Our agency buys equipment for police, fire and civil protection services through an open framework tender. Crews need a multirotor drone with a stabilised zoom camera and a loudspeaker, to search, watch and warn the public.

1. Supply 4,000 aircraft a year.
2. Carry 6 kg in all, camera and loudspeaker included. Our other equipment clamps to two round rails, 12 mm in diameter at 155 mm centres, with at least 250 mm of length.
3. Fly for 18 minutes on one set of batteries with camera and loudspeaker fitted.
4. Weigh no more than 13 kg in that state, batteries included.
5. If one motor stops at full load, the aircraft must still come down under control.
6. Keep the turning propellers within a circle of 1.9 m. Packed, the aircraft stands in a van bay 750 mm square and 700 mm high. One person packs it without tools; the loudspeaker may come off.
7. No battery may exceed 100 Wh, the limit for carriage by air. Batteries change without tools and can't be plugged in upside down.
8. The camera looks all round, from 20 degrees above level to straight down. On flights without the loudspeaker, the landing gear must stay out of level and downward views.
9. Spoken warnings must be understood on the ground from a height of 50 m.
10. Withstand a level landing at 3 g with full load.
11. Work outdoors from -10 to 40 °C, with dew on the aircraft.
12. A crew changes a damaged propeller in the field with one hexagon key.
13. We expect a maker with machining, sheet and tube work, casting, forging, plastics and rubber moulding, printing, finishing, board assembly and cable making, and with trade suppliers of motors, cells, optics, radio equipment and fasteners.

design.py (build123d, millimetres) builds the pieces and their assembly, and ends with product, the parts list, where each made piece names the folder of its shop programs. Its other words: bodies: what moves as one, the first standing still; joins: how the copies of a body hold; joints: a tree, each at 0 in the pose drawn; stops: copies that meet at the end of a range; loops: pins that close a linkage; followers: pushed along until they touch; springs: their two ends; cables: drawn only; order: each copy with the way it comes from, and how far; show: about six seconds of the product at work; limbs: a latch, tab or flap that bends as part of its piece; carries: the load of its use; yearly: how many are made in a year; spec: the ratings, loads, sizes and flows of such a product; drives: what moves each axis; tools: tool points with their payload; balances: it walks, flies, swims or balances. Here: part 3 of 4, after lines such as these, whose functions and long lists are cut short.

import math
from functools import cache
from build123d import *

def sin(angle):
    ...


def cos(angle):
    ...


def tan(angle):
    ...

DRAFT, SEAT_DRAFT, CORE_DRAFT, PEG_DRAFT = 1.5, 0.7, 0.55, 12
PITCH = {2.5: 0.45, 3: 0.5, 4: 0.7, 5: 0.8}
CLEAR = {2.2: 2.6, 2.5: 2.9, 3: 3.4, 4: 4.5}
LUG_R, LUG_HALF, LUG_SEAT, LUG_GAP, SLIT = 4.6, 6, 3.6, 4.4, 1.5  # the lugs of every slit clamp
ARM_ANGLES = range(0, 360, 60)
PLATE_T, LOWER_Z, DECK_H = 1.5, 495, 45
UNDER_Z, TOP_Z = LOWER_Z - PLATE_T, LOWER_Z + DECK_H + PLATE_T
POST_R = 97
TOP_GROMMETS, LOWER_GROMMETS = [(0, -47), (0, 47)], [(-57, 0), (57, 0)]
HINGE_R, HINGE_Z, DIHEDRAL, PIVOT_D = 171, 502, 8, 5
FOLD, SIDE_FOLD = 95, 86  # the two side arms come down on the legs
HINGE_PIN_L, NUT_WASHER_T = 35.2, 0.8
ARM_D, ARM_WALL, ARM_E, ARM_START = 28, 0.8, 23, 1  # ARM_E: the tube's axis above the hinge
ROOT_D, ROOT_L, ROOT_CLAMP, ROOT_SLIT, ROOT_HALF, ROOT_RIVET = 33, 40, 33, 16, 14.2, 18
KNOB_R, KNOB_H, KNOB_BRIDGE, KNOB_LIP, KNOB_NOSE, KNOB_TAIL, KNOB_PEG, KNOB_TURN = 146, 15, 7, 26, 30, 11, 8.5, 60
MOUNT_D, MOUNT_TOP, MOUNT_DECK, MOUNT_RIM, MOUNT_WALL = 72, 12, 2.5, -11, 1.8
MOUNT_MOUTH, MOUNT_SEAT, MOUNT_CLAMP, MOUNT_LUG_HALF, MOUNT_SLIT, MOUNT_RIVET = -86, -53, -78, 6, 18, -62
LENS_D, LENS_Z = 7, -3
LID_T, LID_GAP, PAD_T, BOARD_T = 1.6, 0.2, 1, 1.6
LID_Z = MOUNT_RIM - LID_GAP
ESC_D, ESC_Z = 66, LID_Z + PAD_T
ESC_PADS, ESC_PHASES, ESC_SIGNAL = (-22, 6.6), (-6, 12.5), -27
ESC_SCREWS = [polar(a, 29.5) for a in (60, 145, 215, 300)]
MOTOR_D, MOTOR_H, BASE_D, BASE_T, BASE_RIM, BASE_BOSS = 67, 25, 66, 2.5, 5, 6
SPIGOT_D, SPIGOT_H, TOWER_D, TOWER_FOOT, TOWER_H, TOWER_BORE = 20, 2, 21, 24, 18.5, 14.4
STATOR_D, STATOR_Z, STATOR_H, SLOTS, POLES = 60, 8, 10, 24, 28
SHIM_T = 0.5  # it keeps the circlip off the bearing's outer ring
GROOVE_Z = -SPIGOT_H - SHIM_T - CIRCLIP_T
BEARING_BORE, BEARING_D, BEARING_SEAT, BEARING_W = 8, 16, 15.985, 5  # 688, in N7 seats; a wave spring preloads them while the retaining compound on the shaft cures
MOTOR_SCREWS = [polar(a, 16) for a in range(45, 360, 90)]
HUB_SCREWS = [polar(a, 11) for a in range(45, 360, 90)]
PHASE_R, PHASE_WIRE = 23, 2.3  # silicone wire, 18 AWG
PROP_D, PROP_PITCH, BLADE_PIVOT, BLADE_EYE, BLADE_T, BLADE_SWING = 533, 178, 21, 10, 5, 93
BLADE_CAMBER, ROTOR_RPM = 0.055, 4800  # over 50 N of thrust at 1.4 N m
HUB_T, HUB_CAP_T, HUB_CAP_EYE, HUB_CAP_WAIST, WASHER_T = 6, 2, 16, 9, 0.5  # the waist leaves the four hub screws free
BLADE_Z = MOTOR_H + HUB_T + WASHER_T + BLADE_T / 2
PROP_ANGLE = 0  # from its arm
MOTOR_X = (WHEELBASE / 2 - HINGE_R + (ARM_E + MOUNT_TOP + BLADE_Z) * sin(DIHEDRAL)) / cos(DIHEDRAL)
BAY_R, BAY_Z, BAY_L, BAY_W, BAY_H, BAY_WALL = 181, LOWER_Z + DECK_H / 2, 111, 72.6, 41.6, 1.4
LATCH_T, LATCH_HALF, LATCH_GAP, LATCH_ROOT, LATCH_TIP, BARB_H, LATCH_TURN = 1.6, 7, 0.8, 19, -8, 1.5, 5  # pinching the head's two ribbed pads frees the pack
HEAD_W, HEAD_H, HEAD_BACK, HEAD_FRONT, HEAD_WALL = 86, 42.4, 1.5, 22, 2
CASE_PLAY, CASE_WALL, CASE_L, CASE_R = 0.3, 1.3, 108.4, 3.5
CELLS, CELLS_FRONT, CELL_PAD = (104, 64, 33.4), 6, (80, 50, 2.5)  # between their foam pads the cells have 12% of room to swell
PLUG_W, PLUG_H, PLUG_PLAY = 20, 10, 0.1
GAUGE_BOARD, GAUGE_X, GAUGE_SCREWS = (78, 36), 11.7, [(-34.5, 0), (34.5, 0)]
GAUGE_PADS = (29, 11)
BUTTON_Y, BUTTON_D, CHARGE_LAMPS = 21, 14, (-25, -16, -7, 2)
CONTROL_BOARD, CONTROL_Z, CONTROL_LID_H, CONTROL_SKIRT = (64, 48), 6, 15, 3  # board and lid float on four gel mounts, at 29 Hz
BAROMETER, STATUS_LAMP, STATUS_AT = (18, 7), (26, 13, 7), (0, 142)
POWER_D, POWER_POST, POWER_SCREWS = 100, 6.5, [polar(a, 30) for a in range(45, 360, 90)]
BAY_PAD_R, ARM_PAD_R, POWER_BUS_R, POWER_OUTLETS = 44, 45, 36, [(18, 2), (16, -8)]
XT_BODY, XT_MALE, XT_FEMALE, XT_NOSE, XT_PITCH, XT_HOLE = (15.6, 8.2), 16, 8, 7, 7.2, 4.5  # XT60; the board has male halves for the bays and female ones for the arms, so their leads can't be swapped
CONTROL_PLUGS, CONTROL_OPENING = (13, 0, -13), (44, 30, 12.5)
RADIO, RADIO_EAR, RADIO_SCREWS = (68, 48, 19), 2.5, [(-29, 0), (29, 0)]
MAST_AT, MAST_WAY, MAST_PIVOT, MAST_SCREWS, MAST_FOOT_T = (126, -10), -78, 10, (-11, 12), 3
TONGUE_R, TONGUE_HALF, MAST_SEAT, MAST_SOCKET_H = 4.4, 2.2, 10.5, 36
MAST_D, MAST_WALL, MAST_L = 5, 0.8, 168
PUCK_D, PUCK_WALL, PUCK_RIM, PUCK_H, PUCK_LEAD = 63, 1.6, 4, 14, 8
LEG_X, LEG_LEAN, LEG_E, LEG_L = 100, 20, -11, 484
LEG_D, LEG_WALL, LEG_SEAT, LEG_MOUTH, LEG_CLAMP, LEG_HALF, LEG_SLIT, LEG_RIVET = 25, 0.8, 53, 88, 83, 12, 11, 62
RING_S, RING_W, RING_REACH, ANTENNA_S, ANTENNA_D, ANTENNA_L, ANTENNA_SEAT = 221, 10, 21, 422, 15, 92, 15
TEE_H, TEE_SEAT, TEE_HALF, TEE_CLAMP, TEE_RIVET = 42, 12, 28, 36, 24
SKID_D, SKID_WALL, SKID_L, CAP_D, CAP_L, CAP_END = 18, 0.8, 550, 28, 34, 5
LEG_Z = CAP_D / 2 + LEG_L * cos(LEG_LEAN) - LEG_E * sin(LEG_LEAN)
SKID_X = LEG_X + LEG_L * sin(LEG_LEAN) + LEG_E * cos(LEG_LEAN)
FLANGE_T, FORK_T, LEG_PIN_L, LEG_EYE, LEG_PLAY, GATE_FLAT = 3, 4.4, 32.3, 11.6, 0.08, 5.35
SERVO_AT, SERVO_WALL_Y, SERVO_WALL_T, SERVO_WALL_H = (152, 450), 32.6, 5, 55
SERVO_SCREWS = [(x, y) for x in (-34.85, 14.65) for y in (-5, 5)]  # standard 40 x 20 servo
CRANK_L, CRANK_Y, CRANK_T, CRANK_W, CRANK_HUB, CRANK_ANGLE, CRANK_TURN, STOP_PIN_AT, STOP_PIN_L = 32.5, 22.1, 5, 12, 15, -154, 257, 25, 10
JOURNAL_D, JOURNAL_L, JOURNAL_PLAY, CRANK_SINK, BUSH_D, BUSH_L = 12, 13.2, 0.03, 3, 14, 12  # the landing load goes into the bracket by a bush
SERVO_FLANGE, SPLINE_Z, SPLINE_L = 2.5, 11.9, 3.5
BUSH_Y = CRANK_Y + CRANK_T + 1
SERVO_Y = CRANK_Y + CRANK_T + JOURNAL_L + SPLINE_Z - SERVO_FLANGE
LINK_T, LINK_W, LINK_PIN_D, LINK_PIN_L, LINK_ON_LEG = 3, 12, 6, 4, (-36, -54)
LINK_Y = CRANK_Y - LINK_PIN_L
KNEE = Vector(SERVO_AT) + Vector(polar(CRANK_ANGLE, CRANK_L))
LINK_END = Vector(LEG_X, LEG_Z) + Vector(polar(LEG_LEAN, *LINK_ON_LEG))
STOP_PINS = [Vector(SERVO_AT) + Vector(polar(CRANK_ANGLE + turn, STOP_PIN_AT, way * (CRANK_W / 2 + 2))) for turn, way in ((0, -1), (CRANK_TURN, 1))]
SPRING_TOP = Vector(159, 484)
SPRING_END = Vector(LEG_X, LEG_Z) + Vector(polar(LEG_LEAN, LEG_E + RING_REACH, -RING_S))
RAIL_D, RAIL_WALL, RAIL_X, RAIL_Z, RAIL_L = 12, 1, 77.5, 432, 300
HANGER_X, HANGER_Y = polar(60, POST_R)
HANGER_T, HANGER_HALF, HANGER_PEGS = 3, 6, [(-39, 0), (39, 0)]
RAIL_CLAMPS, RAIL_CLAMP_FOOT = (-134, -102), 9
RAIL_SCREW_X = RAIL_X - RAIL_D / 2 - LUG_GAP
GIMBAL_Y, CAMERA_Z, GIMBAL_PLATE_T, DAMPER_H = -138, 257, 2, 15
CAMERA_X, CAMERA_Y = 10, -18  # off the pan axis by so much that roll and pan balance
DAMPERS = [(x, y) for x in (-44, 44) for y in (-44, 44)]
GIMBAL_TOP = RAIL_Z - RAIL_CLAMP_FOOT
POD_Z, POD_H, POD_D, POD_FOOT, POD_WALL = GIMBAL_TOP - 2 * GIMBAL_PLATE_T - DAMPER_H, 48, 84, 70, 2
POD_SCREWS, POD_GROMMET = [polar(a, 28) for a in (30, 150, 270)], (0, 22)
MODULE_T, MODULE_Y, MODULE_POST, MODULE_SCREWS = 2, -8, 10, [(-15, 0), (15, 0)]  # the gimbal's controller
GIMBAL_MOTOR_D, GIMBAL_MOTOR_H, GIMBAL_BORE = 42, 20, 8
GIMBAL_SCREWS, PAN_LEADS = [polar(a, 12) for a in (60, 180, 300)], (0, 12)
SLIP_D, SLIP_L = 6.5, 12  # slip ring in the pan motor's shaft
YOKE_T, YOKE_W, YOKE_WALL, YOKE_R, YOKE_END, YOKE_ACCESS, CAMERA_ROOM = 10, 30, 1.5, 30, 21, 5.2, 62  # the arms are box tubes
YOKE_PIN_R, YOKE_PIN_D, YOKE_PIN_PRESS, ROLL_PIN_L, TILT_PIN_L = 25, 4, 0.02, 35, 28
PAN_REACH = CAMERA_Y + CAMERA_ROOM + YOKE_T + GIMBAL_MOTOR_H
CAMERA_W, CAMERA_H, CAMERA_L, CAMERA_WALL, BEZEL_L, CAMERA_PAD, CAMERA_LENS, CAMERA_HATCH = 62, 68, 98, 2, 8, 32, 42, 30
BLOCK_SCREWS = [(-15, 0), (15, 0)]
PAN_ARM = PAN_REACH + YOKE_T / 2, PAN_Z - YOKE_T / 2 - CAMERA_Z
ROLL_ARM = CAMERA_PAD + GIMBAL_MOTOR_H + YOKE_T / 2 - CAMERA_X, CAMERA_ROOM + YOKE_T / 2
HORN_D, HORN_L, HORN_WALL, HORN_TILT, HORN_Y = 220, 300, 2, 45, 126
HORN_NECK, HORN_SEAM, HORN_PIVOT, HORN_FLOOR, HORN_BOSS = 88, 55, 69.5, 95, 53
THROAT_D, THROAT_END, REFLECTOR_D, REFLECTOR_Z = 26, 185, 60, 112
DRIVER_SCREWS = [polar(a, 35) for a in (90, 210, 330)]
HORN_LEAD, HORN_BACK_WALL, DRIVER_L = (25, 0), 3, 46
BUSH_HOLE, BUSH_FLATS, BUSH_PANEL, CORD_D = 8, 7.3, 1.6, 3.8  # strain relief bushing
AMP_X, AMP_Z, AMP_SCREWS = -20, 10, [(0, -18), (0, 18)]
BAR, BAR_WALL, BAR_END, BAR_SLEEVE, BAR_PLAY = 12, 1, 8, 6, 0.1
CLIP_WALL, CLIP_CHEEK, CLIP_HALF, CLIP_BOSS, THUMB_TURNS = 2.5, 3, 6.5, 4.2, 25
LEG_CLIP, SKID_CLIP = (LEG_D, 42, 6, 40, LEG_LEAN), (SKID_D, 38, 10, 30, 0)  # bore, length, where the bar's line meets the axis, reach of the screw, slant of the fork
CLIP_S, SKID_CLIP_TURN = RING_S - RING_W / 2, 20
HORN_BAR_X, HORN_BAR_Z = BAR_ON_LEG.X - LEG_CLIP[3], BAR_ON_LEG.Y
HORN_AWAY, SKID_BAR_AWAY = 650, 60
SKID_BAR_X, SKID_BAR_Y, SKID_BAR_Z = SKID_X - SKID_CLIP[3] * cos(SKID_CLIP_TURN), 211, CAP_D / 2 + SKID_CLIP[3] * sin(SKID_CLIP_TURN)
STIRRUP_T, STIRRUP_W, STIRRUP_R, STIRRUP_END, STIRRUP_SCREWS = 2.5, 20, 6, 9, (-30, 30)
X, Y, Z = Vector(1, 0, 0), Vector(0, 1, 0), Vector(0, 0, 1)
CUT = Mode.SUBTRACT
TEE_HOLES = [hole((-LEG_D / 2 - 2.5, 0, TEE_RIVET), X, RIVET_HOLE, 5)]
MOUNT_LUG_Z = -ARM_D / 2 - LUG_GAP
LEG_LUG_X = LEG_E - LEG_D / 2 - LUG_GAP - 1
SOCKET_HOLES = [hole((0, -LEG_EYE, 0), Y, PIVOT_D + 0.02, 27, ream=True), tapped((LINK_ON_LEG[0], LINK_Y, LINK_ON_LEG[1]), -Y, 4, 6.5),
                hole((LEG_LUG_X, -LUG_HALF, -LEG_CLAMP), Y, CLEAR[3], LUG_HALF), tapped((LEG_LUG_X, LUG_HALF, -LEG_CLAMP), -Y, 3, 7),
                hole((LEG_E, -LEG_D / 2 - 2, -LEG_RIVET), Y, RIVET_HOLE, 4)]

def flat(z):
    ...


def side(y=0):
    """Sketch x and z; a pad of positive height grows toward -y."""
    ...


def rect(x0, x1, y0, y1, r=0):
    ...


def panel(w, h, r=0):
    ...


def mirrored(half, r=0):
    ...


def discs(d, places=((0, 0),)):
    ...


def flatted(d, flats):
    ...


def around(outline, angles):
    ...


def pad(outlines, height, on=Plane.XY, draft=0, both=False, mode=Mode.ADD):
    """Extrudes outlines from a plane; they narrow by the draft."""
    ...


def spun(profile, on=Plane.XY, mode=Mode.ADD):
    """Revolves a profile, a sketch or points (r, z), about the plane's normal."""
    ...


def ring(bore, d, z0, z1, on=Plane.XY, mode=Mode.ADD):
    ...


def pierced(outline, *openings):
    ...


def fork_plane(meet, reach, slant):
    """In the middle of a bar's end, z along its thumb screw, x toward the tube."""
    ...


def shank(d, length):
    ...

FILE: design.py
def make_damper():
    with BuildPart() as part:
        pad(discs(15), DAMPER_H)
        with Locations((0, 0, DAMPER_H / 2)):
            Torus(14, 8, mode=CUT)
        for z, way in ((0, 1), (DAMPER_H, -1)):
            pad(discs(4), way * 5, flat(z), mode=CUT)
    return part.part


def make_gel_mount():
    with BuildPart() as part:
        spun([*shank(3, 5), (4, 0), (4, 1), (3.2, CONTROL_Z / 2), (4, CONTROL_Z - 1), (4, CONTROL_Z), (0, CONTROL_Z)])
        pad(discs(3), -3.8, flat(CONTROL_Z), mode=CUT)
    return part.part


def make_status_lamp():
    w, h, high = STATUS_LAMP
    with BuildPart() as part:
        pad(panel(w, h, 2), high - 2)
        pad(discs(10, [(-5, 0)]), high, draft=5)
        pad(rect(3, 11, 1, 4), 5, side(-h / 2 + 5), mode=CUT)  # USB micro-B
    return part.part


def make_slip_ring():
    with BuildPart() as part:
        spun([(0, -1), (6, -1), (6, 0), (GIMBAL_BORE / 2 - 0.05, 0), (GIMBAL_BORE / 2 - 0.05, POD_WALL), (SLIP_D / 2, POD_WALL), (SLIP_D / 2, SLIP_L), (1.52, SLIP_L), (1.52, 2), (0, 2)])
    return part.part


def make_slip_rotor():
    with BuildPart() as part:
        ring(0, 3, 2.05, SLIP_L + 1)
        ring(0, GIMBAL_BORE - 0.06, SLIP_L + 0.5, SLIP_L + 4)
    return part.part


def make_yoke_plug():
    with BuildPart() as part:
        pad(panel(YOKE_W, YOKE_T, 2), 1.5, draft=20)
        pad(panel(YOKE_W - 2 * YOKE_WALL, YOKE_T - 2 * YOKE_WALL, 2 - YOKE_WALL), -5)
        pad(panel(YOKE_W - 5, YOKE_T - 5), -5, mode=CUT)
    return part.part


def make_gimbal_stator():
    with BuildPart() as part:
        spun([(GIMBAL_BORE / 2 + 2, 0), (GIMBAL_MOTOR_D / 2 - 0.6, 0), (GIMBAL_MOTOR_D / 2, 0.6), (GIMBAL_MOTOR_D / 2, 6), (17.5, 6), (17.5, 14), (GIMBAL_BORE / 2 + 2, 14)])
        pad(discs(2.5, GIMBAL_SCREWS), 5.5, mode=CUT)
    return part.part


def make_gimbal_rotor():
    r, bore, top = GIMBAL_MOTOR_D / 2, GIMBAL_BORE / 2, GIMBAL_MOTOR_H
    with BuildPart() as part:
        spun([(bore, 0.5), (bore + 1.98, 0.5), (bore + 1.98, 14.02), (8, 14.02), (8, 14.3), (17.8, 14.3), (17.8, 6.5), (r, 6.5), (r, top - 0.6), (r - 0.6, top), (bore, top)])
        pad(discs(2.5, GIMBAL_SCREWS), -5.5, flat(top), mode=CUT)
    return part.part


def make_zoom_block():
    back, front = CAMERA_WALL - CAMERA_L / 2, CAMERA_L / 2
    with BuildPart() as part:
        pad(panel(50, 58, 5), 84, flat(back))
        pad(discs(CAMERA_LENS), front + 2)
        spun([(0, front - 2), (14, front - 3), (CAMERA_LENS / 2 - 2, front + 2), (0, front + 2)], mode=CUT)
        pad(discs(2.5, BLOCK_SCREWS), 6, flat(back), mode=CUT)
    return part.part


def make_hole_plug():
    with BuildPart() as part:
        pad(discs(CAMERA_HATCH + 5), 1.5, draft=30)
        r = CAMERA_HATCH / 2
        spun([(r - 1, 0), (r - 0.1, 0), (r - 0.1, -3.7), (r + 0.4, -3.7), (r - 0.5, -6), (r - 1, -6)])
        pad(around(rect(0, r + 1, -5, 5), ARM_ANGLES), -6, mode=CUT)
    return part.part


def make_payload_socket():
    with BuildPart() as part:
        pad(panel(10, 6, 1), -12)
        pad(mirrored([(-4, 2), (3, 2), (4, 1)]), -6, mode=CUT)
    return part.part


def make_payload_plug():
    with BuildPart() as part:
        pad(pierced(panel(10, 6, 1), discs(CORD_D)), 10)
        pad(mirrored([(-4, 2), (3, 2), (4, 1)]), -6)
    return part.part


def make_cord_bushing():
    r, neck = BUSH_HOLE / 2, -BUSH_PANEL - 0.1
    with BuildPart() as part:
        spun([(0, 0), (r - 0.1, 0), (r - 0.1, neck), (r + 0.5, neck), (r - 0.9, -7.2), (0, -7.2)])
        pad(panel(2 * BUSH_HOLE, BUSH_FLATS - 0.2), -8, mode=Mode.INTERSECT)
        pad(panel(0.3, 2 * BUSH_HOLE), -8, mode=CUT)
        pad(flatted(11, BUSH_FLATS + 2.4), 4.8)
        pad(discs(CORD_D), 8, both=True, mode=CUT)
    return part.part


def make_horn_driver():
    with BuildPart() as part:
        pad(discs(58), -DRIVER_L)
        fillet(part.edges().group_by(Axis.Z)[0], 4)
        pad(pierced(discs(80), discs(CLEAR[3], DRIVER_SCREWS)), -2)
        pad(discs(THROAT_D - 2), -14, draft=10, mode=CUT)
        pad(discs(4), 8, flat(-DRIVER_L), mode=CUT)
    return part.part


# ---------------------------------------------------------------- Where each copy sits, in the order of assembly

PLACES, BODIES = {}, {"frame": []}
JOINS, JOINTS, STOPS, LOOPS, DRIVES, SPRINGS, FOLLOWERS, LIMBS, CABLES = ([] for _ in range(9))


def frame_at(at=(0, 0, 0), up=Z, x=None):
    return Plane(at, x_dir=x or (X if abs(Vector(up).X) < 1e-6 else Y), z_dir=up).location


class Bench:
    """Copies that go together, given in one frame."""

    def __init__(self, body, frame=Location(), steps=None):
        self.body, self.frame, self.steps = body, frame, [] if steps is None else steps

    def on(self, frame=Location(), body=None):
        """Goes on with the same steps in another frame or body."""
        return Bench(body or self.body, self.frame * frame, self.steps)

    def aside(self, frame=Location(), body=None):
        return Bench(body or self.body, self.frame * frame)

    def point(self, at):
        return [round(v, 4) for v in (self.frame * Location(at)).position]

    def way(self, along):
        return [round(v, 6) for v in (self.frame * Location(along)).position - self.frame.position]

    def copy(self, piece, at=(0, 0, 0), up=Z, x=None):
        PLACES.setdefault(piece, []).append(self.frame * frame_at(at, up, x))
        name = f"{piece}-{len(PLACES[piece])}"
        BODIES.setdefault(self.body, []).append(name)
        return name

    def step(self, names, way, travel):
        """travel: a length along the way, or several moves."""
        self.steps.append({"put": names, **({"path": [self.way(move) for move in travel]} if isinstance(travel, list) else {"from": self.way(way), "travel": travel})})

    def put(self, piece, at=(0, 0, 0), up=Z, x=None, way=None, travel=20, **joins):
        """Places a copy, which comes from its own top unless a way is given. glue=, press= and so on name what it is joined to."""
        name = self.copy(piece, at, up, x)
        self.step([name], way or up, travel)
        JOINS.extend([name, other, how] for how, other in joins.items())
        return name

    def put_all(self, piece, places, z, up=Z, travel=20, way=None, **joins):
        names = [self.copy(piece, (*p, z), up) for p in places]
        self.step(names, way or up, travel)
        JOINS.extend([name, other, how] for name in names for how, other in joins.items())
        return names

    def take(self, name, other, way, travel):
        self.steps.append({"group": name, "steps": other.steps})
        self.step(["@" + name], way, travel)

    def tighten(self, x, z, lug=X):
        self.put("Nut M3", (x, LUG_SEAT, z), Y, x=lug, travel=6)
        return self.put("Cap screw M3x10", (x, -LUG_SEAT, z), -Y, travel=14)

    def rivet(self, wall, at, up):
        self.put("Blind rivet" if wall > 2 else "Blind rivet short", at, up, travel=10)

    def secure(self, x, y, z):
        """The washer bears on a pivot screw's shoulder and covers its thread's run-out."""
        self.put("Washer M4", (x, y, z), Y, travel=10)
        self.put("Lock nut M4", (x, y + NUT_WASHER_T, z), Y, travel=10)

    def joint(self, name, on, at, axis, span=None, kind="hinge", **more):
        JOINTS.append({"name": name, "type": kind, "on": on, "moves": self.body, "at": self.point(at), "axis": self.way(axis), **({"range": span} if span else {}), **more})

    def via(self, *points):
        return [(self.body, Vector(self.point(p))) for p in points]


def cable(d, colour, way):
    near = [(way[max(k - 1, 0)][1], way[k][1], way[min(k + 1, len(way) - 1)][1]) for k in range(len(way))]
    headings = [sum((s.normalized() / s.length ** 0.5 for s in (b - a, c - b) if s.length), Vector()).normalized() for a, b, c in near]
    CABLES.append({"d": d, "finish": colour + " rubber", "through": [[body, list(p), list(h)] for (body, p), h in zip(way, headings)]})


def fit_motor(mount, rotor):
    still = mount.aside(Pos(0, 0, MOUNT_TOP))
    turning = still.on(body=rotor)
    base, inner = still.put("Motor base"), []
    for z, way in ((-SPIGOT_H, -Z), (TOWER_H - BEARING_W, Z)):
        rings = [still.copy("Bearing outer ring", (0, 0, z)), turning.copy("Bearing inner ring", (0, 0, z))]
        still.step(rings, way, 10)
        JOINS.append([rings[0], base, "press"])
        inner.append(rings[1])
    stator = still.copy("Motor stator")
    still.step([stator, still.copy("Motor windings")], Z, 20)
    JOINS.append([stator, base, "glue"])
    cup = turning.aside()
    bell = cup.put("Motor bell")
    magnets = cup.put("Motor magnet ring", way=-Z, glue=bell)
    shaft = cup.put("Motor shaft", travel=35, press=bell)
    JOINS.extend([name, shaft, "glue"] for name in inner)
    cup.put("Bearing spring", (0, 0, TOWER_H), way=-Z, travel=30)
    turning.take(rotor + " bell", cup, Z, 35)
    turning.put("Shaft shim", (0, 0, -SPIGOT_H - SHIM_T), way=-Z, travel=5)
    turning.put("Circlip", (0, 0, GROOVE_Z), way=-Z, travel=5)
    mount.take(rotor + " motor", still, Z, 20)
    mount.put_all("Button screw M3x8", MOTOR_SCREWS, MOUNT_TOP - MOUNT_DECK, -Z, 30)
    turning.joint(rotor, mount.body, (0, 0, BLADE_Z), Z)
    DRIVES.append({"joint": rotor, "by": [stator, magnets], "rated": 0.7, "peak": 1.4, "speed": ROTOR_RPM * 6})


def fit_propeller(motor, hand):
    """It is built on a jig from two blades of one weight class, within 0.1 g, and goes on as a unit."""
    rotor = motor.aside()
    rotor.put("Hub plate", (0, 0, MOTOR_H))
    for letter, angle in (("a", 0), ("b", 180)):
        leaf = rotor.on(Rot(0, 0, angle) * Pos(BLADE_PIVOT, 0, BLADE_Z))
        swinging = leaf.on(body=rotor.body.replace("rotor", "blade") + letter)
        leaf.put("Blade shim", (0, 0, -BLADE_T / 2 - WASHER_T))
        name = swinging.put("Propeller blade CCW" if hand > 0 else "Propeller blade CW")
        washer = leaf.put("Blade spring", (0, 0, BLADE_T / 2))
        swinging.joint(swinging.body, rotor.body, (0, 0, 0), Z, [-BLADE_SWING, BLADE_SWING], holds_by=[washer, name])
    top = BLADE_Z + BLADE_T / 2 + WASHER_T
    rotor.put("Hub cap", (0, 0, top))
    rotor.put_all("Blade screw", [(-BLADE_PIVOT, 0), (BLADE_PIVOT, 0)], top + HUB_CAP_T)
    motor.take(motor.body + " propeller", rotor, Z, 20)
    motor.put_all("Cap screw M3x10", HUB_SCREWS, MOTOR_H + HUB_T)


HINGE = Pos(HINGE_R, 0, HINGE_Z) * Rot(0, -DIHEDRAL, 0)
MOUNT = Pos(MOTOR_X, 0, ARM_E)
LEG = Pos(LEG_X, 0, LEG_Z) * Rot(0, -LEG_LEAN, 0)
OUTLET = Vector(0, HANGER_Y + HANGER_HALF, RAIL_Z + HANGER_T / 2 + 3)
POWER_TOP, ESC_TOP, CONTROL_TOP = LOWER_Z + POWER_POST + BOARD_T, ESC_Z + BOARD_T, TOP_Z + CONTROL_Z + BOARD_T
XT_TOP = POWER_TOP + XT_MALE + XT_FEMALE
UNSCREWED = {bar: {f"{name} {bar} screw": 360 * THUMB_TURNS for name in ("left", "right")} for bar in ("horn", "skid bar")}
HORN_OFF = {**UNSCREWED["horn"], "horn off": HORN_AWAY}
BARS_OFF = {**HORN_OFF, **UNSCREWED["skid bar"], "skid bar off": SKID_BAR_AWAY}

def fit_arm(main, n, angle, bracket):
    """The leads are soldered to the speed controller on the bench and drawn through the tube. A fixture carries the arm until its knob is on."""
    spoke = main.on(Rot(0, 0, angle))
    arm = spoke.aside(HINGE, f"arm {n}")
    mount = arm.on(MOUNT)
    cup = mount.put("Motor mount front" if sin(angle) < -0.5 else "Motor mount")
    mount.put("Lamp lens front" if sin(angle) < -0.5 else "Lamp lens", (MOUNT_D / 2, 0, LENS_Z), X, glue=cup)
    fit_motor(mount, f"rotor {n}")
    boom = arm.put("Arm tube", (ARM_START, 0, ARM_E), X, -Z, way=-X, travel=40, clamp=cup)
    mount.rivet(MOUNT_WALL, (MOUNT_RIVET, -ARM_D / 2 - MOUNT_WALL, 0), -Y)
    mount.put("Cap screw M3x12", (MOUNT_CLAMP, 6 * tan(SEAT_DRAFT) - MOUNT_LUG_HALF, MOUNT_LUG_Z), -Y)
    arm.put("Cable bush", (ARM_START + 1, 0, ARM_E), X, way=-X, press=boom)
    root = arm.put("Arm root", way=-X, travel=45, clamp=boom)
    arm.rivet((ROOT_D - ARM_D) / 2, (ROOT_RIVET, -ROOT_D / 2, ARM_E), -Y)
    arm.tighten(ROOT_CLAMP, ARM_E - ARM_D / 2 - LUG_GAP, Z)
    board = mount.put("Speed controller board", (0, 0, ESC_Z), way=-Z)
    mount.put("Thermal pad", (0, 0, LID_Z), way=-Z, glue=board)  # the lid squeezes it by a fifth
    mount.put("Mount lid", (0, 0, LID_Z), way=-Z)
    mount.put_all("Button screw M2.5x10", ESC_SCREWS, LID_Z - LID_T, -Z)
    spoke.take(arm.body, arm, X, 30)
    spoke.put("Hinge screw", (HINGE_R, -HINGE_PIN_L / 2, HINGE_Z), -Y, travel=45)
    spoke.secure(HINGE_R, HINGE_PIN_L / 2, HINGE_Z)
    spoke.put("Arm power plug", (ARM_PAD_R, 0, POWER_TOP), x=Y, travel=12, press=f"Arm power socket-{n}")
    first = {f"lock {n}": KNOB_TURN, f"rotor {n}": 90 - PROP_ANGLE, **(HORN_OFF if sin(angle) > 0.5 else {})}
    arm.joint(f"fold {n}", "frame", (0, 0, 0), Y, [0, FOLD if angle % 180 else SIDE_FOLD], after=first, holds_by=[f"Lock knob-{n}", root])
    STOPS.append({"joint": f"fold {n}", "at": 0, "between": [root, bracket]})

    def down_the_arm(y, z):
        """Between the bays, round the post, through a loop that pays out as the arm folds, and along the tube."""
        loop = [(133 + 10 * sin(a), 9 - 10 * cos(a), BAY_Z + z - 8 + 14 * a / 360) for a in range(0, 361, 60)]
        return [*spoke.via((68, y / 3, BAY_Z + z + 16), (80, 0, BAY_Z + z + 9), (POST_R, 6.5, BAY_Z + z), (114, 3, BAY_Z + z - 5), *loop, (148, 0, BAY_Z + z + 6)),
                *arm.via((-3, y, ARM_E + z / 2), (20, y, ARM_E + z / 2), (50, y, ARM_E + z / 2)), *mount.via((-80, y, z / 2), (-56, y, z / 2))]

    for way, colour in ((1, "red"), (-1, "black")):
        y = way * XT_PITCH / 2
        cable(3, colour, [*spoke.via((ARM_PAD_R, y, XT_TOP), (ARM_PAD_R + 2.5, y, XT_TOP + 6.5), (ARM_PAD_R + 10, y, XT_TOP + 9)), *down_the_arm(3 * way, 2 * way - 2),
                          *mount.via((-34, 3.5 * way, 0), (ESC_PADS[0], way * ESC_PADS[1], ESC_TOP))])
    way, x = (1 if angle < 170 else -1), CONTROL_PLUGS[(n - 1) % 3]
    drop = Vector(way * x / 3, TOP_GROMMETS[1][1] * way, TOP_Z - 1)
    cable(1.6, "grey", [*main.via((way * x, way * CONTROL_BOARD[1] / 2, CONTROL_TOP + 1), (way * x * 0.7, way * 38, CONTROL_TOP + 2), drop, drop - Z * 5), *spoke.via((53, 0, BAY_Z + 16)),
                        *down_the_arm(0, 4), *mount.via((-37, 0, -1), (ESC_SIGNAL, 0, ESC_TOP))])
    for k in (-1, 0, 1):
        cable(PHASE_WIRE, "black", mount.via((ESC_PHASES[0], k * ESC_PHASES[1], ESC_TOP), (ESC_PHASES[0] - 4, 9 * k, 1), (5 - PHASE_R, 5 * k, 5), (-PHASE_R, 4 * k, MOUNT_TOP), (-PHASE_R, 4 * k, MOUNT_TOP + STATOR_Z - 2)))


def fit_bay(spoke, n):
    bay = spoke.aside(Pos(BAY_R, 0, BAY_Z))
    sleeve = bay.put("Battery bay")
    bay.put("Bay plug", way=X, travel=BAY_L + 20, snap=sleeve)
    spoke.take(f"bay {n}", bay, Z, 60)
    spoke.put("Bay power plug", (BAY_PAD_R, 0, POWER_TOP), x=Y, travel=12, press=f"Bay power socket-{n}")
    back = BAY_R - BAY_L + BAY_WALL - 6
    for way, colour in ((1, "red"), (-1, "black")):
        arch = [(BAY_PAD_R + 9.5 + 9.5 * cos(a), way * (XT_PITCH / 2 + 1.2 + 1.2 * cos(a)), XT_TOP + 9 * sin(a)) for a in range(0, 181, 45)]
        cable(3, colour, spoke.via((BAY_PAD_R + 19, 6 * way, BAY_Z + 3), *arch))
    cable(1.4, "grey", spoke.via((back, 0, BAY_Z), (56, 6, BAY_Z), (BAY_PAD_R + 2, 10.5, BAY_Z), (POWER_BUS_R + 1.5, 8, BAY_Z - 1), (POWER_BUS_R, 0, POWER_TOP + 6), (POWER_BUS_R, 0, POWER_TOP)))


def fit_battery(spoke, n):
    pack = spoke.aside(Pos(BAY_R, 0, BAY_Z), f"pack {n}")
    case = pack.put("Battery case")
    pack.put("Battery socket", way=X, travel=CASE_L + 10, glue=case)
    stack = pack.aside()
    cells = stack.put("Battery cells")
    for up in (-1, 1):
        JOINS.append([stack.put("Cell pad", (CELLS_FRONT - CELLS[0] / 2, 0, up * CELLS[2] / 2), Z * up, glue=cells), case, "glue"])
    pack.take(f"cells {n}", stack, X, CASE_L + 10)
    front = pack.aside()
    head = front.put("Battery head", weld=case)  # ultrasonically; the slots round its levers vent the pack
    latches = {f"latch {n}{letter}": way for letter, way in (("a", 1), ("b", -1))}
    for name, way in latches.items():
        near, far = sorted((way * (HEAD_W / 2 - 3), way * (HEAD_W / 2 + 2)))
        LIMBS.append({"name": name, "of": head, "box": [[LATCH_TIP - 1, near, -LATCH_HALF - LATCH_GAP / 2], [LATCH_ROOT, far, LATCH_HALF + LATCH_GAP / 2]],
                      "at": front.point((LATCH_ROOT, way * (HEAD_W - LATCH_T) / 2, 0)), "axis": [0, 0, way], "range": [0, LATCH_TURN]})
    key, neck = front.put("Battery key", way=-X, travel=25, glue=head), CHARGE_LAMPS[-1] + 4
    LIMBS.append({"name": f"button {n}", "of": key, "box": [[GAUGE_X, neck, -BUTTON_D], [HEAD_FRONT + 1, BUTTON_Y + BUTTON_D, BUTTON_D]],
                  "at": front.point((HEAD_FRONT - HEAD_WALL, neck, 0)), "axis": [0, 0, 1], "range": [0, 2.5]})  # 0.4 of gap, then the switch's 0.25
    gauge = front.on(frame_at((GAUGE_X, 0, 0), X))
    gauge.put("Battery board", way=-Z)
    gauge.put_all("Tapping screw 2.2x6.5", GAUGE_SCREWS, 0, -Z)
    pack.take(f"battery head {n}", front, X, 20)
    spoke.take(f"battery {n}", pack, X, CASE_L + 20)
    pack.joint(pack.body, "frame", (0, 0, 0), X, [0, CASE_L + 20], "slide", comes_out=True, after=dict.fromkeys(latches, LATCH_TURN), holds_by=[head, f"Battery bay-{n}"])
    for way, colour in ((1, "red"), (-1, "black")):
        y = way * (CELLS[1] / 2 + 0.9)
        cable(3.4, colour, pack.via((CELLS_FRONT, way * GAUGE_PADS[0], GAUGE_PADS[1]), (GAUGE_X, way * GAUGE_PADS[0], GAUGE_PADS[1])))
        z = -GAUGE_PADS[1]  # copper straps 0.4 x 10 beside the cells
        cable(0.6, colour, pack.via((GAUGE_X, way * GAUGE_PADS[0], z), (CELLS_FRONT + 1, y, z), (CELLS_FRONT - 3, y, z), (-94, y, z), (-98, y, z), (-102, way * 27, z + 2), (-103, way * PLUG_W / 2, 0)))
    cable(1, "white", pack.via((CELLS_FRONT, 0, GAUGE_PADS[1]), (GAUGE_X, 0, GAUGE_PADS[1])))  # the cells' taps and thermistor: six thin wires as one
    y, z = CELLS[1] / 2 + 0.9, -GAUGE_PADS[1] - 1.5
    cable(0.6, "grey", pack.via((GAUGE_X, BUTTON_Y, z), (CELLS_FRONT + 3, y - 4, z), (CELLS_FRONT + 1, y, z), (CELLS_FRONT - 3, y, z), (-94, y, z), (-98, y, z), (-102, 27, z + 2), (-103, PLUG_W / 2, -3)))  # data pair


def fit_clip(seat, piece, sizes, strut, travel):
    d, length, *fork = sizes
    collar = seat.aside()
    name, jaws = collar.put(piece, clamp=strut), collar.on(fork_plane(*fork).location)
    jaws.put("Insert M4 short", (0, 0, -BAR / 2 - BAR_PLAY - CLIP_BOSS), -Z, travel=8, press=name)
    seat.take(name + " with insert", collar, Z * math.copysign(1, travel), abs(travel))
    seat.tighten(-d / 2 - LUG_GAP, length - 6)
    return jaws


def fit_leg(half, name, bracket):
    crank, link, leg = half.on(body=name + " crank"), half.on(body=name + " link"), half.aside(LEG, name + " leg")
    stops = [half.put("Stop pin", (pin.X, SERVO_WALL_Y - STOP_PIN_L, pin.Y), Y, press=bracket) for pin in STOP_PINS]
    half.put("Crank bush", (SERVO_AT[0], BUSH_Y, SERVO_AT[1]), Y, press=bracket)
    seat = frame_at((SERVO_AT[0], SERVO_Y + SERVO_FLANGE, SERVO_AT[1]), -Y)
    servo, shaft = half.on(seat), crank.on(seat * Rot(0, 0, CRANK_ANGLE))
    lever = shaft.put("Servo arm", (0, 0, SPLINE_Z + JOURNAL_L))
    unit = [servo.copy("Retract servo case"), shaft.copy("Retract servo output")]
    servo.step(unit, -Z, 20)
    servo.put_all("Button screw M4x8", SERVO_SCREWS, 0, -Z, 30)  # the spline centres the servo before they are tightened
    z = SPLINE_Z + JOURNAL_L + CRANK_T - CRANK_SINK
    shaft.put("Washer M3", (0, 0, z))
    shaft.put("Button screw M3x16", (0, 0, z + WASHER_T))

    post = leg.on(Pos(LEG_E, 0, 0))
    strut = post.put("Leg tube", (0, 0, TEE_SEAT - LEG_L))
    post.put("Spring ring", (0, 0, -RING_S), travel=RING_S, clamp=strut)
    forks = {"horn": fit_clip(post.on(Pos(0, 0, -CLIP_S)), "Leg clip", LEG_CLIP, strut, CLIP_S)}
    holder = post.put("Antenna clamp", (0, 0, -ANTENNA_S), way=-Z, travel=80, clamp=strut)
    post.tighten(LEG_D / 2 + LUG_GAP, -ANTENNA_S)
    post.put("Antenna", (-ANTENNA_SEAT, 0, -ANTENNA_S), -X, travel=25, glue=holder)
    foot = post.on(Pos(0, 0, -LEG_L) * Rot(0, 0, 90))
    tee = foot.put("Skid tee", way=-Z, travel=40, clamp=strut)
    foot.rivet(2.5, TEE_HOLES[0]["at"], -X)
    foot.tighten(LEG_D / 2 + LUG_GAP, TEE_CLAMP)
    skid = foot.put("Skid tube", (-SKID_L / 2, 0, 0), X, travel=SKID_L, glue=tee)
    aft = Y * half.way(Y)[1]
    collar = leg.on(LEG.inverse() * frame_at(Vector(SKID_X, 0, CAP_D / 2) + aft * (SKID_BAR_Y + SKID_CLIP[2]), -aft, (cos(SKID_CLIP_TURN), 0, -sin(SKID_CLIP_TURN))))
    forks["skid bar"] = fit_clip(collar, "Skid clip", SKID_CLIP, skid, -100)
    for way in (-1, 1):
        foot.put("Skid cap", (way * SKID_L / 2, 0, 0), X * way, travel=CAP_L, press=skid)
    leg.put("Leg socket", travel=45, clamp=strut)
    leg.rivet(2, SOCKET_HOLES[-1]["at"], -Y)
    leg.put("Cap screw M3x12", (LEG_LUG_X, -LUG_HALF, -LEG_CLAMP), -Y)
    half.take(leg.body, leg, -Z, 30)
    for way in (-1, 1):
        half.put("Leg shim", (LEG_X, way * (LEG_EYE + LEG_PLAY), LEG_Z), Y * way, way=-X)
    half.put("Leg pivot screw", (LEG_X, -LEG_PIN_L / 2, LEG_Z), -Y, travel=42)
    half.secure(LEG_X, LEG_PIN_L / 2, LEG_Z)

    along = LINK_END - KNEE
    link.put("Retract link", (KNEE.X, CRANK_Y - (LINK_PIN_L - LINK_T) / 2, KNEE.Y), -Y, x=(along.X, 0, along.Y), way=(1, 0, -1), travel=30)
    crank.put("Link screw", (KNEE.X, LINK_Y, KNEE.Y), -Y, travel=12)
    half.on(body=leg.body).put("Link screw", (LINK_END.X, CRANK_Y, LINK_END.Y), Y, travel=12)
    along, top, low = SPRING_END - SPRING_TOP, (SPRING_TOP.X, 0, SPRING_TOP.Y), (SPRING_END.X, 0, SPRING_END.Y)
    spring = half.put("Leg spring", top, -Y, x=(along.X, 0, along.Y), way=X, travel=15)
    half.put("Link screw", (SPRING_TOP.X, -LINK_PIN_L / 2, SPRING_TOP.Y), -Y, travel=12)
    half.on(LEG * Pos(LEG_E, 0, 0), leg.body).tighten(RING_REACH, -RING_S)
    SPRINGS.append({"copy": spring, "from": ["frame", half.point(top)], "to": [leg.body, half.point(low)]})

    for bar, fork in forks.items():
        fork.on(body=f"{name} {bar} screw").joint(f"{name} {bar} screw", leg.body, (0, 0, 0), Z, [0, 360 * THUMB_TURNS], "screw", pitch=PITCH[4], comes_out=True)
    crank.joint(name + " retract", "frame", (SERVO_AT[0], BUSH_Y + BUSH_L / 2, SERVO_AT[1]), -Y, [0, CRANK_TURN], lifted=True, after=BARS_OFF)
    link.joint(name + " knee", crank.body, (KNEE.X, LINK_Y + 2, KNEE.Y), -Y)
    leg.joint(name + " leg", "frame", (0, 0, 0), -Y)
    LOOPS.append({"between": [link.body, leg.body], "at": half.point((LINK_END.X, LINK_Y + 2, LINK_END.Y)), "axis": half.way(Y)})
    STOPS.extend({"joint": name + " retract", "at": at, "between": [lever, stop]} for at, stop in zip((0, CRANK_TURN), stops))
    DRIVES.append({"joint": name + " retract", "by": unit, "rated": 1.1, "peak": 3.2, "speed": 90})

    gate = LOWER_GROMMETS[1][0]
    cable(1.6, "orange", half.via((*POWER_OUTLETS[0], POWER_TOP), (28, 7, POWER_TOP + 8), (41, 10.5, POWER_TOP + 8), (52, 9, POWER_TOP + 4), (gate, 3, LOWER_Z), (gate - 2, 8, UNDER_Z - 7), (52, 26, UNDER_Z - 5),
                                  (64, 37, UNDER_Z - 5), (100, 58, UNDER_Z - 8), (163, SERVO_Y + 24, 474), (171, SERVO_Y + 25, 456), (SERVO_AT[0] + 10.1, SERVO_Y + 25, SERVO_AT[1])))
    cable(1.8, "black", [*half.via((RADIO[0] / 2, -18, UNDER_Z - 6), (50, -29, UNDER_Z - 5), (64, -37, UNDER_Z - 5), (88, -34, LEG_Z + 4)),
                         *post.via((6, -17, -45), (6, -15, -90), (7, -13, -130), (15.2, -8.5, LEG_CLIP[1] - CLIP_S), (15.2, -8.5, -RING_S - 6), (4, -14.5, -290), (-4, -14, -385),
                                   (-18, -17, -ANTENNA_S + 6), (-ANTENNA_SEAT - 6, -11, -ANTENNA_S), (-ANTENNA_SEAT - 6, -ANTENNA_D / 2, -ANTENNA_S))])
    return {bar: half.on(half.frame.inverse() * fork.frame, f"{name} {bar} screw") for bar, fork in forks.items()}


def fit_mast(main):
    foot = main.aside(Pos(*MAST_AT, TOP_Z) * Rot(0, 0, MAST_WAY))
    mast = foot.on(Pos(0, 0, MAST_PIVOT), "mast")
    fork, tongue = foot.put("Mast foot"), mast.put("Mast socket")
    foot.put("Button screw M3x16", (0, 5.1, MAST_PIVOT), Y)
    foot.put("Lock nut M3", (0, -5.1, MAST_PIVOT), -Y)
    main.take("mast foot", foot, Z, 20)
    foot.steps = mast.steps = main.steps
    foot.put_all("Button screw M3x8", [(x, 0) for x in MAST_SCREWS], MAST_FOOT_T, travel=50)
    rod = mast.put("Mast rod", (0, 0, MAST_SEAT), travel=30, glue=tongue)
    puck = mast.on(Pos(0, 0, MAST_SEAT + MAST_L))
    dish = puck.put("Puck base", glue=rod)
    puck.put("GNSS receiver", (0, 0, PUCK_WALL), glue=dish)
    puck.put("Puck lid", weld=dish)  # ultrasonically
    mast.joint("mast", "frame", (0, 0, 0), Y, [0, 90], holds_by=[fork, tongue])
    cable(2.6, "black", [*puck.via((-PUCK_LEAD, 0, PUCK_WALL), (-PUCK_LEAD, 0, -8), (-4.6, 0, -40)), *mast.via((-4.6, 0, 75), (-6, -5, 40), (0, -10, 12)), *foot.via((-6, -17, 7)),
                         *main.via((100, 16, TOP_Z + 5), (84, 38, TOP_Z + 5), (66, 38, TOP_Z + 4), (52, 29, TOP_Z + 4), (44, 13, TOP_Z + 7), (CONTROL_BOARD[0] / 2, 10, CONTROL_TOP + 1.3))])


def fit_gimbal_motor(seat, body, turn, span, speed):
    """The stator stands on the seat's plane; the rotor's holes are turned against its own."""
    unit = [seat.copy("Gimbal motor stator"), seat.on(Rot(0, 0, turn), body).copy("Gimbal motor rotor")]
    seat.step(unit, Z, 10)
    seat.on(body=body).joint("gimbal " + body, seat.body, (0, 0, GIMBAL_MOTOR_H / 2), Z, span)
    DRIVES.append({"joint": "gimbal " + body, "by": unit, "rated": 0.1, "peak": 0.25, "speed": speed})
    return seat.on(Pos(0, 0, GIMBAL_MOTOR_H) * Rot(0, 0, turn), body)


def fit_yoke(rotor, piece, pin, reach, drop):
    arm = rotor.on(Pos(0, 0, YOKE_T / 2))
    pinned = arm.aside()
    name = pinned.put(piece)
    pinned.put(pin, (reach + YOKE_T / 2, 0, drop - YOKE_PIN_R), -X, travel=YOKE_T + 2, press=name)
    arm.take(piece.lower(), pinned, Z, 20)
    rotor.put_all("Button screw M2.5x6", GIMBAL_SCREWS, YOKE_WALL)
    arm.put("Yoke plug", (-YOKE_END, 0, 0), -X, Y, travel=8, press=name)
    arm.put("Yoke plug", (reach, 0, drop + YOKE_END), Z, Y, travel=8, press=name)


def through_yoke(rotor, reach, drop):
    bend = [(reach - YOKE_R + YOKE_R * sin(a), 0, YOKE_R - YOKE_R * cos(a)) for a in (0, 45, 90)]
    return rotor.on(Pos(0, 0, YOKE_T / 2)).via((0, 0, -4), (4, 0, 0), (9, 0, 0), *bend, (reach, YOKE_PIN_D, drop - YOKE_PIN_R), (reach, 0, drop - 9), (reach, 0, drop - 4), (reach - 4, 0, drop))


def fit_outlet(half, hanger):
    """A payload's socket on a rail hanger, and its lead from the power board."""
    half.put("Payload socket", OUTLET, Y, glue=hanger)
    gate = LOWER_GROMMETS[0][0]
    cable(2, "black", half.via((-POWER_OUTLETS[1][0], -POWER_OUTLETS[1][1], POWER_TOP), (-27, 10, POWER_TOP + 8), (-40, 10.5, POWER_TOP + 8), (-52, 9.5, POWER_TOP + 4), (gate, 4, LOWER_Z), (gate + 6, 10, UNDER_Z - 12),
                               (-36, 34, UNDER_Z - 12), (-8, 46, UNDER_Z - 6), *to_outlet(-1.5)))


def to_outlet(x):
    return (x, 58, UNDER_Z - 5), (x, 69, UNDER_Z - 6), (x, 73, UNDER_Z - 20), (x, 66, OUTLET.Z + 10), OUTLET + Vector(x, -12)


def fit_gimbal(main):
    gimbal = main.aside(Pos(0, GIMBAL_Y, 0))
    pod = gimbal.put("Gimbal pod", (0, 0, POD_Z))
    seat = gimbal.on(frame_at((0, 0, POD_Z - POD_H), -Z, Y))
    pan = fit_gimbal_motor(seat, "pan", 0, [-320, 320], 90)
    seat.put_all("Button screw M2.5x6", GIMBAL_SCREWS, -POD_WALL, -Z, POD_H)
    rings = [seat.copy("Slip ring", (0, 0, -POD_WALL)), seat.on(body="pan").copy("Slip ring rotor", (0, 0, -POD_WALL))]
    seat.step(rings, -Z, POD_H + SLIP_L + 6)
    JOINS.extend([name, other, "glue"] for name, other in zip(rings, (pod, "Gimbal motor rotor-1")))
    fit_yoke(pan, "Pan arm", "Roll stop pin", *PAN_ARM)
    seat = gimbal.on(frame_at((0, PAN_REACH, CAMERA_Z), -Y, Z), "pan")
    roll = fit_gimbal_motor(seat, "roll", 90, [-45, 45], 90)
    seat.put_all("Button screw M2.5x6", GIMBAL_SCREWS, -YOKE_WALL, -Z)
    fit_yoke(roll, "Roll arm", "Tilt stop pin", *ROLL_ARM)
    seat = gimbal.on(frame_at((CAMERA_X - CAMERA_PAD - GIMBAL_MOTOR_H, CAMERA_Y, CAMERA_Z), X, Y), "roll")
    tilt = fit_gimbal_motor(seat, "tilt", 90, [-30, 120], 180)
    seat.put_all("Button screw M2.5x6", GIMBAL_SCREWS, -YOKE_WALL, -Z)
    camera = gimbal.on(frame_at((CAMERA_X, CAMERA_Y, CAMERA_Z), -Y), "tilt")
    shell = camera.put("Camera shell", way=X)
    tilt.put_all("Button screw M2.5x8", GIMBAL_SCREWS, CAMERA_PAD - CAMERA_W / 2 + CAMERA_WALL + (CAMERA_L / 2 - BEZEL_L) * tan(CORE_DRAFT) + 0.08)
    camera.put("Hole plug", (CAMERA_PAD, 0, 0), X, snap=shell)
    camera.put("Zoom camera block", travel=CAMERA_L)
    camera.put_all("Button screw M2.5x6", BLOCK_SCREWS, -CAMERA_L / 2, -Z, 8)
    camera.put("Camera bezel", (0, 0, CAMERA_L / 2 - BEZEL_L), glue=shell)
    lid = gimbal.aside(Pos(0, 0, POD_Z))
    lid.put("Damper plate")
    lid.put("Gimbal grommet", (*POD_GROMMET, 0))
    module = lid.on(frame_at((0, MODULE_Y, 0), -Z))
    module.put_all("Board standoff", MODULE_SCREWS, 0)
    module.put_all("Button screw M3x6", MODULE_SCREWS, -GIMBAL_PLATE_T, -Z)
    module.put("Gimbal controller", (0, 0, MODULE_POST))
    module.put_all("Button screw M3x6", MODULE_SCREWS, MODULE_POST + MODULE_T)
    gimbal.take("pod lid", lid, Z, 20)
    gimbal.put_all("Tapping screw 2.9x9.5", POD_SCREWS, POD_Z + GIMBAL_PLATE_T)
    gimbal.put_all("Rubber damper", DAMPERS, POD_Z + GIMBAL_PLATE_T)
    gimbal.put_all("Button screw M4x6", DAMPERS, POD_Z, -Z)
    gimbal.put("Gimbal plate", (0, 0, GIMBAL_TOP - GIMBAL_PLATE_T))
    gimbal.put_all("Button screw M4x6", DAMPERS, GIMBAL_TOP)
    main.take("gimbal", gimbal, -Z, 20)
    main.put_all("Button screw M3x20", [(x, y) for x in (-RAIL_SCREW_X, RAIL_SCREW_X) for y in RAIL_CLAMPS], GIMBAL_TOP - GIMBAL_PLATE_T, -Z, 25)

    front, y, plugs = main.on(Rot(0, 0, 180)), GIMBAL_Y + POD_GROMMET[1], POD_Z - MODULE_POST - 8
    front.put("Payload plug", OUTLET, Y, travel=8, press="Payload socket-2")
    cable(2, "black", front.via((1.5, RADIO[1] / 2, UNDER_Z - 6), *to_outlet(1.5)))  # video and commands
    cable(2.6, "black", [*front.via(OUTLET, OUTLET + Y * 13), *main.via((0, y + 2, GIMBAL_TOP + 2), (0, y, POD_Z - 5), (0, y - 9, plugs + 2), (0, GIMBAL_Y + 2, plugs + 2))])
    for x in (-0.7, 0.7):  # the pan motor's phases and its encoder
        cable(1, "black", gimbal.via((7 * x, MODULE_Y, plugs), (x, PAN_LEADS[1], POD_Z - POD_H + 6), (x, PAN_LEADS[1], POD_Z - POD_H)))
    cable(1, "black", gimbal.via((0, MODULE_Y, plugs), (0, 0, POD_Z - POD_H + 10), (0, 0, POD_Z - POD_H + POD_WALL + 1)))
    cable(1, "black", [*pan.via((0, 0, SLIP_L + 4 - POD_WALL - GIMBAL_MOTOR_H)), *through_yoke(pan, *PAN_ARM), *through_yoke(roll, *ROLL_ARM), *tilt.via((0, 0, -8), (0, 0, 7))])


def fit_horn(main, legs):
    def screw_in(bar):
        for forks in legs:
            forks[bar].put("Thumb screw", (0, 0, BAR / 2 + BAR_PLAY + CLIP_CHEEK), travel=21)

    low = main.on(Pos(0, SKID_BAR_Y, SKID_BAR_Z), "skid bar")
    brace = low.aside(frame_at(up=-Y))
    name = brace.put("Skid bar")
    brace.put_all("Bar sleeve", [(-SKID_BAR_X, 0), (SKID_BAR_X, 0)], BAR_WALL - BAR / 2, glue=name)
    low.take("skid bar", brace, Z, 30)
    screw_in("skid bar")

    carrier = main.aside(body="horn")
    horn = carrier.on(frame_at((0, HORN_Y, HORN_BAR_Z), (0, cos(HORN_TILT), -sin(HORN_TILT))) * Pos(0, 0, -HORN_PIVOT))
    bell = horn.put("Horn bell")
    for way in (-1, 1):
        horn.put("Insert M4", (way * HORN_BOSS, 0, HORN_PIVOT), X * way, press=bell)  # melted in
    horn.put("Horn reflector", (0, 0, REFLECTOR_Z), travel=HORN_L - HORN_FLOOR)
    horn.put("Horn driver", (0, 0, HORN_FLOOR), way=-Z, travel=50)
    horn.put_all("Tapping screw 2.9x13", DRIVER_SCREWS, HORN_FLOOR - 2, -Z, 55)
    lid = horn.aside()
    back = lid.put("Horn back")
    lid.put("Cord bushing", (*HORN_LEAD, 0), -Z, snap=back)
    lid.put("Horn amplifier", (AMP_X, 0, AMP_Z), travel=60)
    lid.on(Pos(AMP_X, 0, 0)).put_all("Tapping screw 2.9x9.5", AMP_SCREWS, AMP_Z + MODULE_T, travel=60)
    horn.take("horn back", lid, -Z, 20)
    horn.put("Button screw M4x8", (0, 0, HORN_FLOOR - DRIVER_L - HORN_BACK_WALL), -Z, travel=60)
    carrier.put("Horn stirrup", (-HORN_BOSS - STIRRUP_T / 2, HORN_Y, HORN_BAR_Z), X, -Y, way=(0, -1, -0.5), travel=80)
    for way in (-1, 1):
        horn.put("Button screw M4x8", (way * (HORN_BOSS + STIRRUP_T), 0, HORN_PIVOT), X * way)
    name = carrier.put("Horn bar", (0, 0, HORN_BAR_Z), way=-Y)
    carrier.put_all("Bar sleeve", [(-HORN_BAR_X, 0), (HORN_BAR_X, 0)], HORN_BAR_Z + BAR_WALL - BAR / 2, glue=name)
    bar = carrier.on(frame_at((0, 0, HORN_BAR_Z), Y))
    bar.put_all("Bar sleeve", [(x, 0) for x in STIRRUP_SCREWS], BAR / 2 - BAR_WALL, -Z)
    bar.put_all("Button screw M4x20", [(x, 0) for x in STIRRUP_SCREWS], -BAR / 2, -Z, 25)
    bar.put_all("Lock nut M4", [(x, 0) for x in STIRRUP_SCREWS], BAR / 2 + STIRRUP_T, travel=10)
    main.take("horn", carrier, Y, 40)
    screw_in("horn")
    main.on(body=carrier.body).put("Payload plug", OUTLET, Y)
    carrier.joint("horn off", "left leg", (HORN_BAR_X, 0, HORN_BAR_Z), Y, [0, HORN_AWAY], "slide", comes_out=True, after=UNSCREWED["horn"])
    low.joint("skid bar off", "left leg", (SKID_BAR_X, 0, 0), Z, [0, SKID_BAR_AWAY], "slide", comes_out=True, holds_by=["Skid clip-1", "Skid bar-1"], after={**HORN_OFF, **UNSCREWED["skid bar"]})

    cable(CORD_D, "black", [*carrier.via(OUTLET, OUTLET + Y * 10, OUTLET + Vector(0, 18, -2), OUTLET + Vector(4, 26, -18), (22, 52, 362)),
                            *horn.via((*HORN_LEAD, -18), (*HORN_LEAD, -5), (*HORN_LEAD, 8), (17, 9, 21), (0, 13, 22), (AMP_X + 8, 9, AMP_Z + 10))])
    for y, colour in ((5, "red"), (-5, "black")):
        cable(1.5, colour, horn.via((AMP_X, y, AMP_Z + 16), (AMP_X, 3 * y, 33), (-8, 5.5 * y, 36), (10, 4.5 * y, 40), (16, 2 * y, HORN_FLOOR - DRIVER_L)))
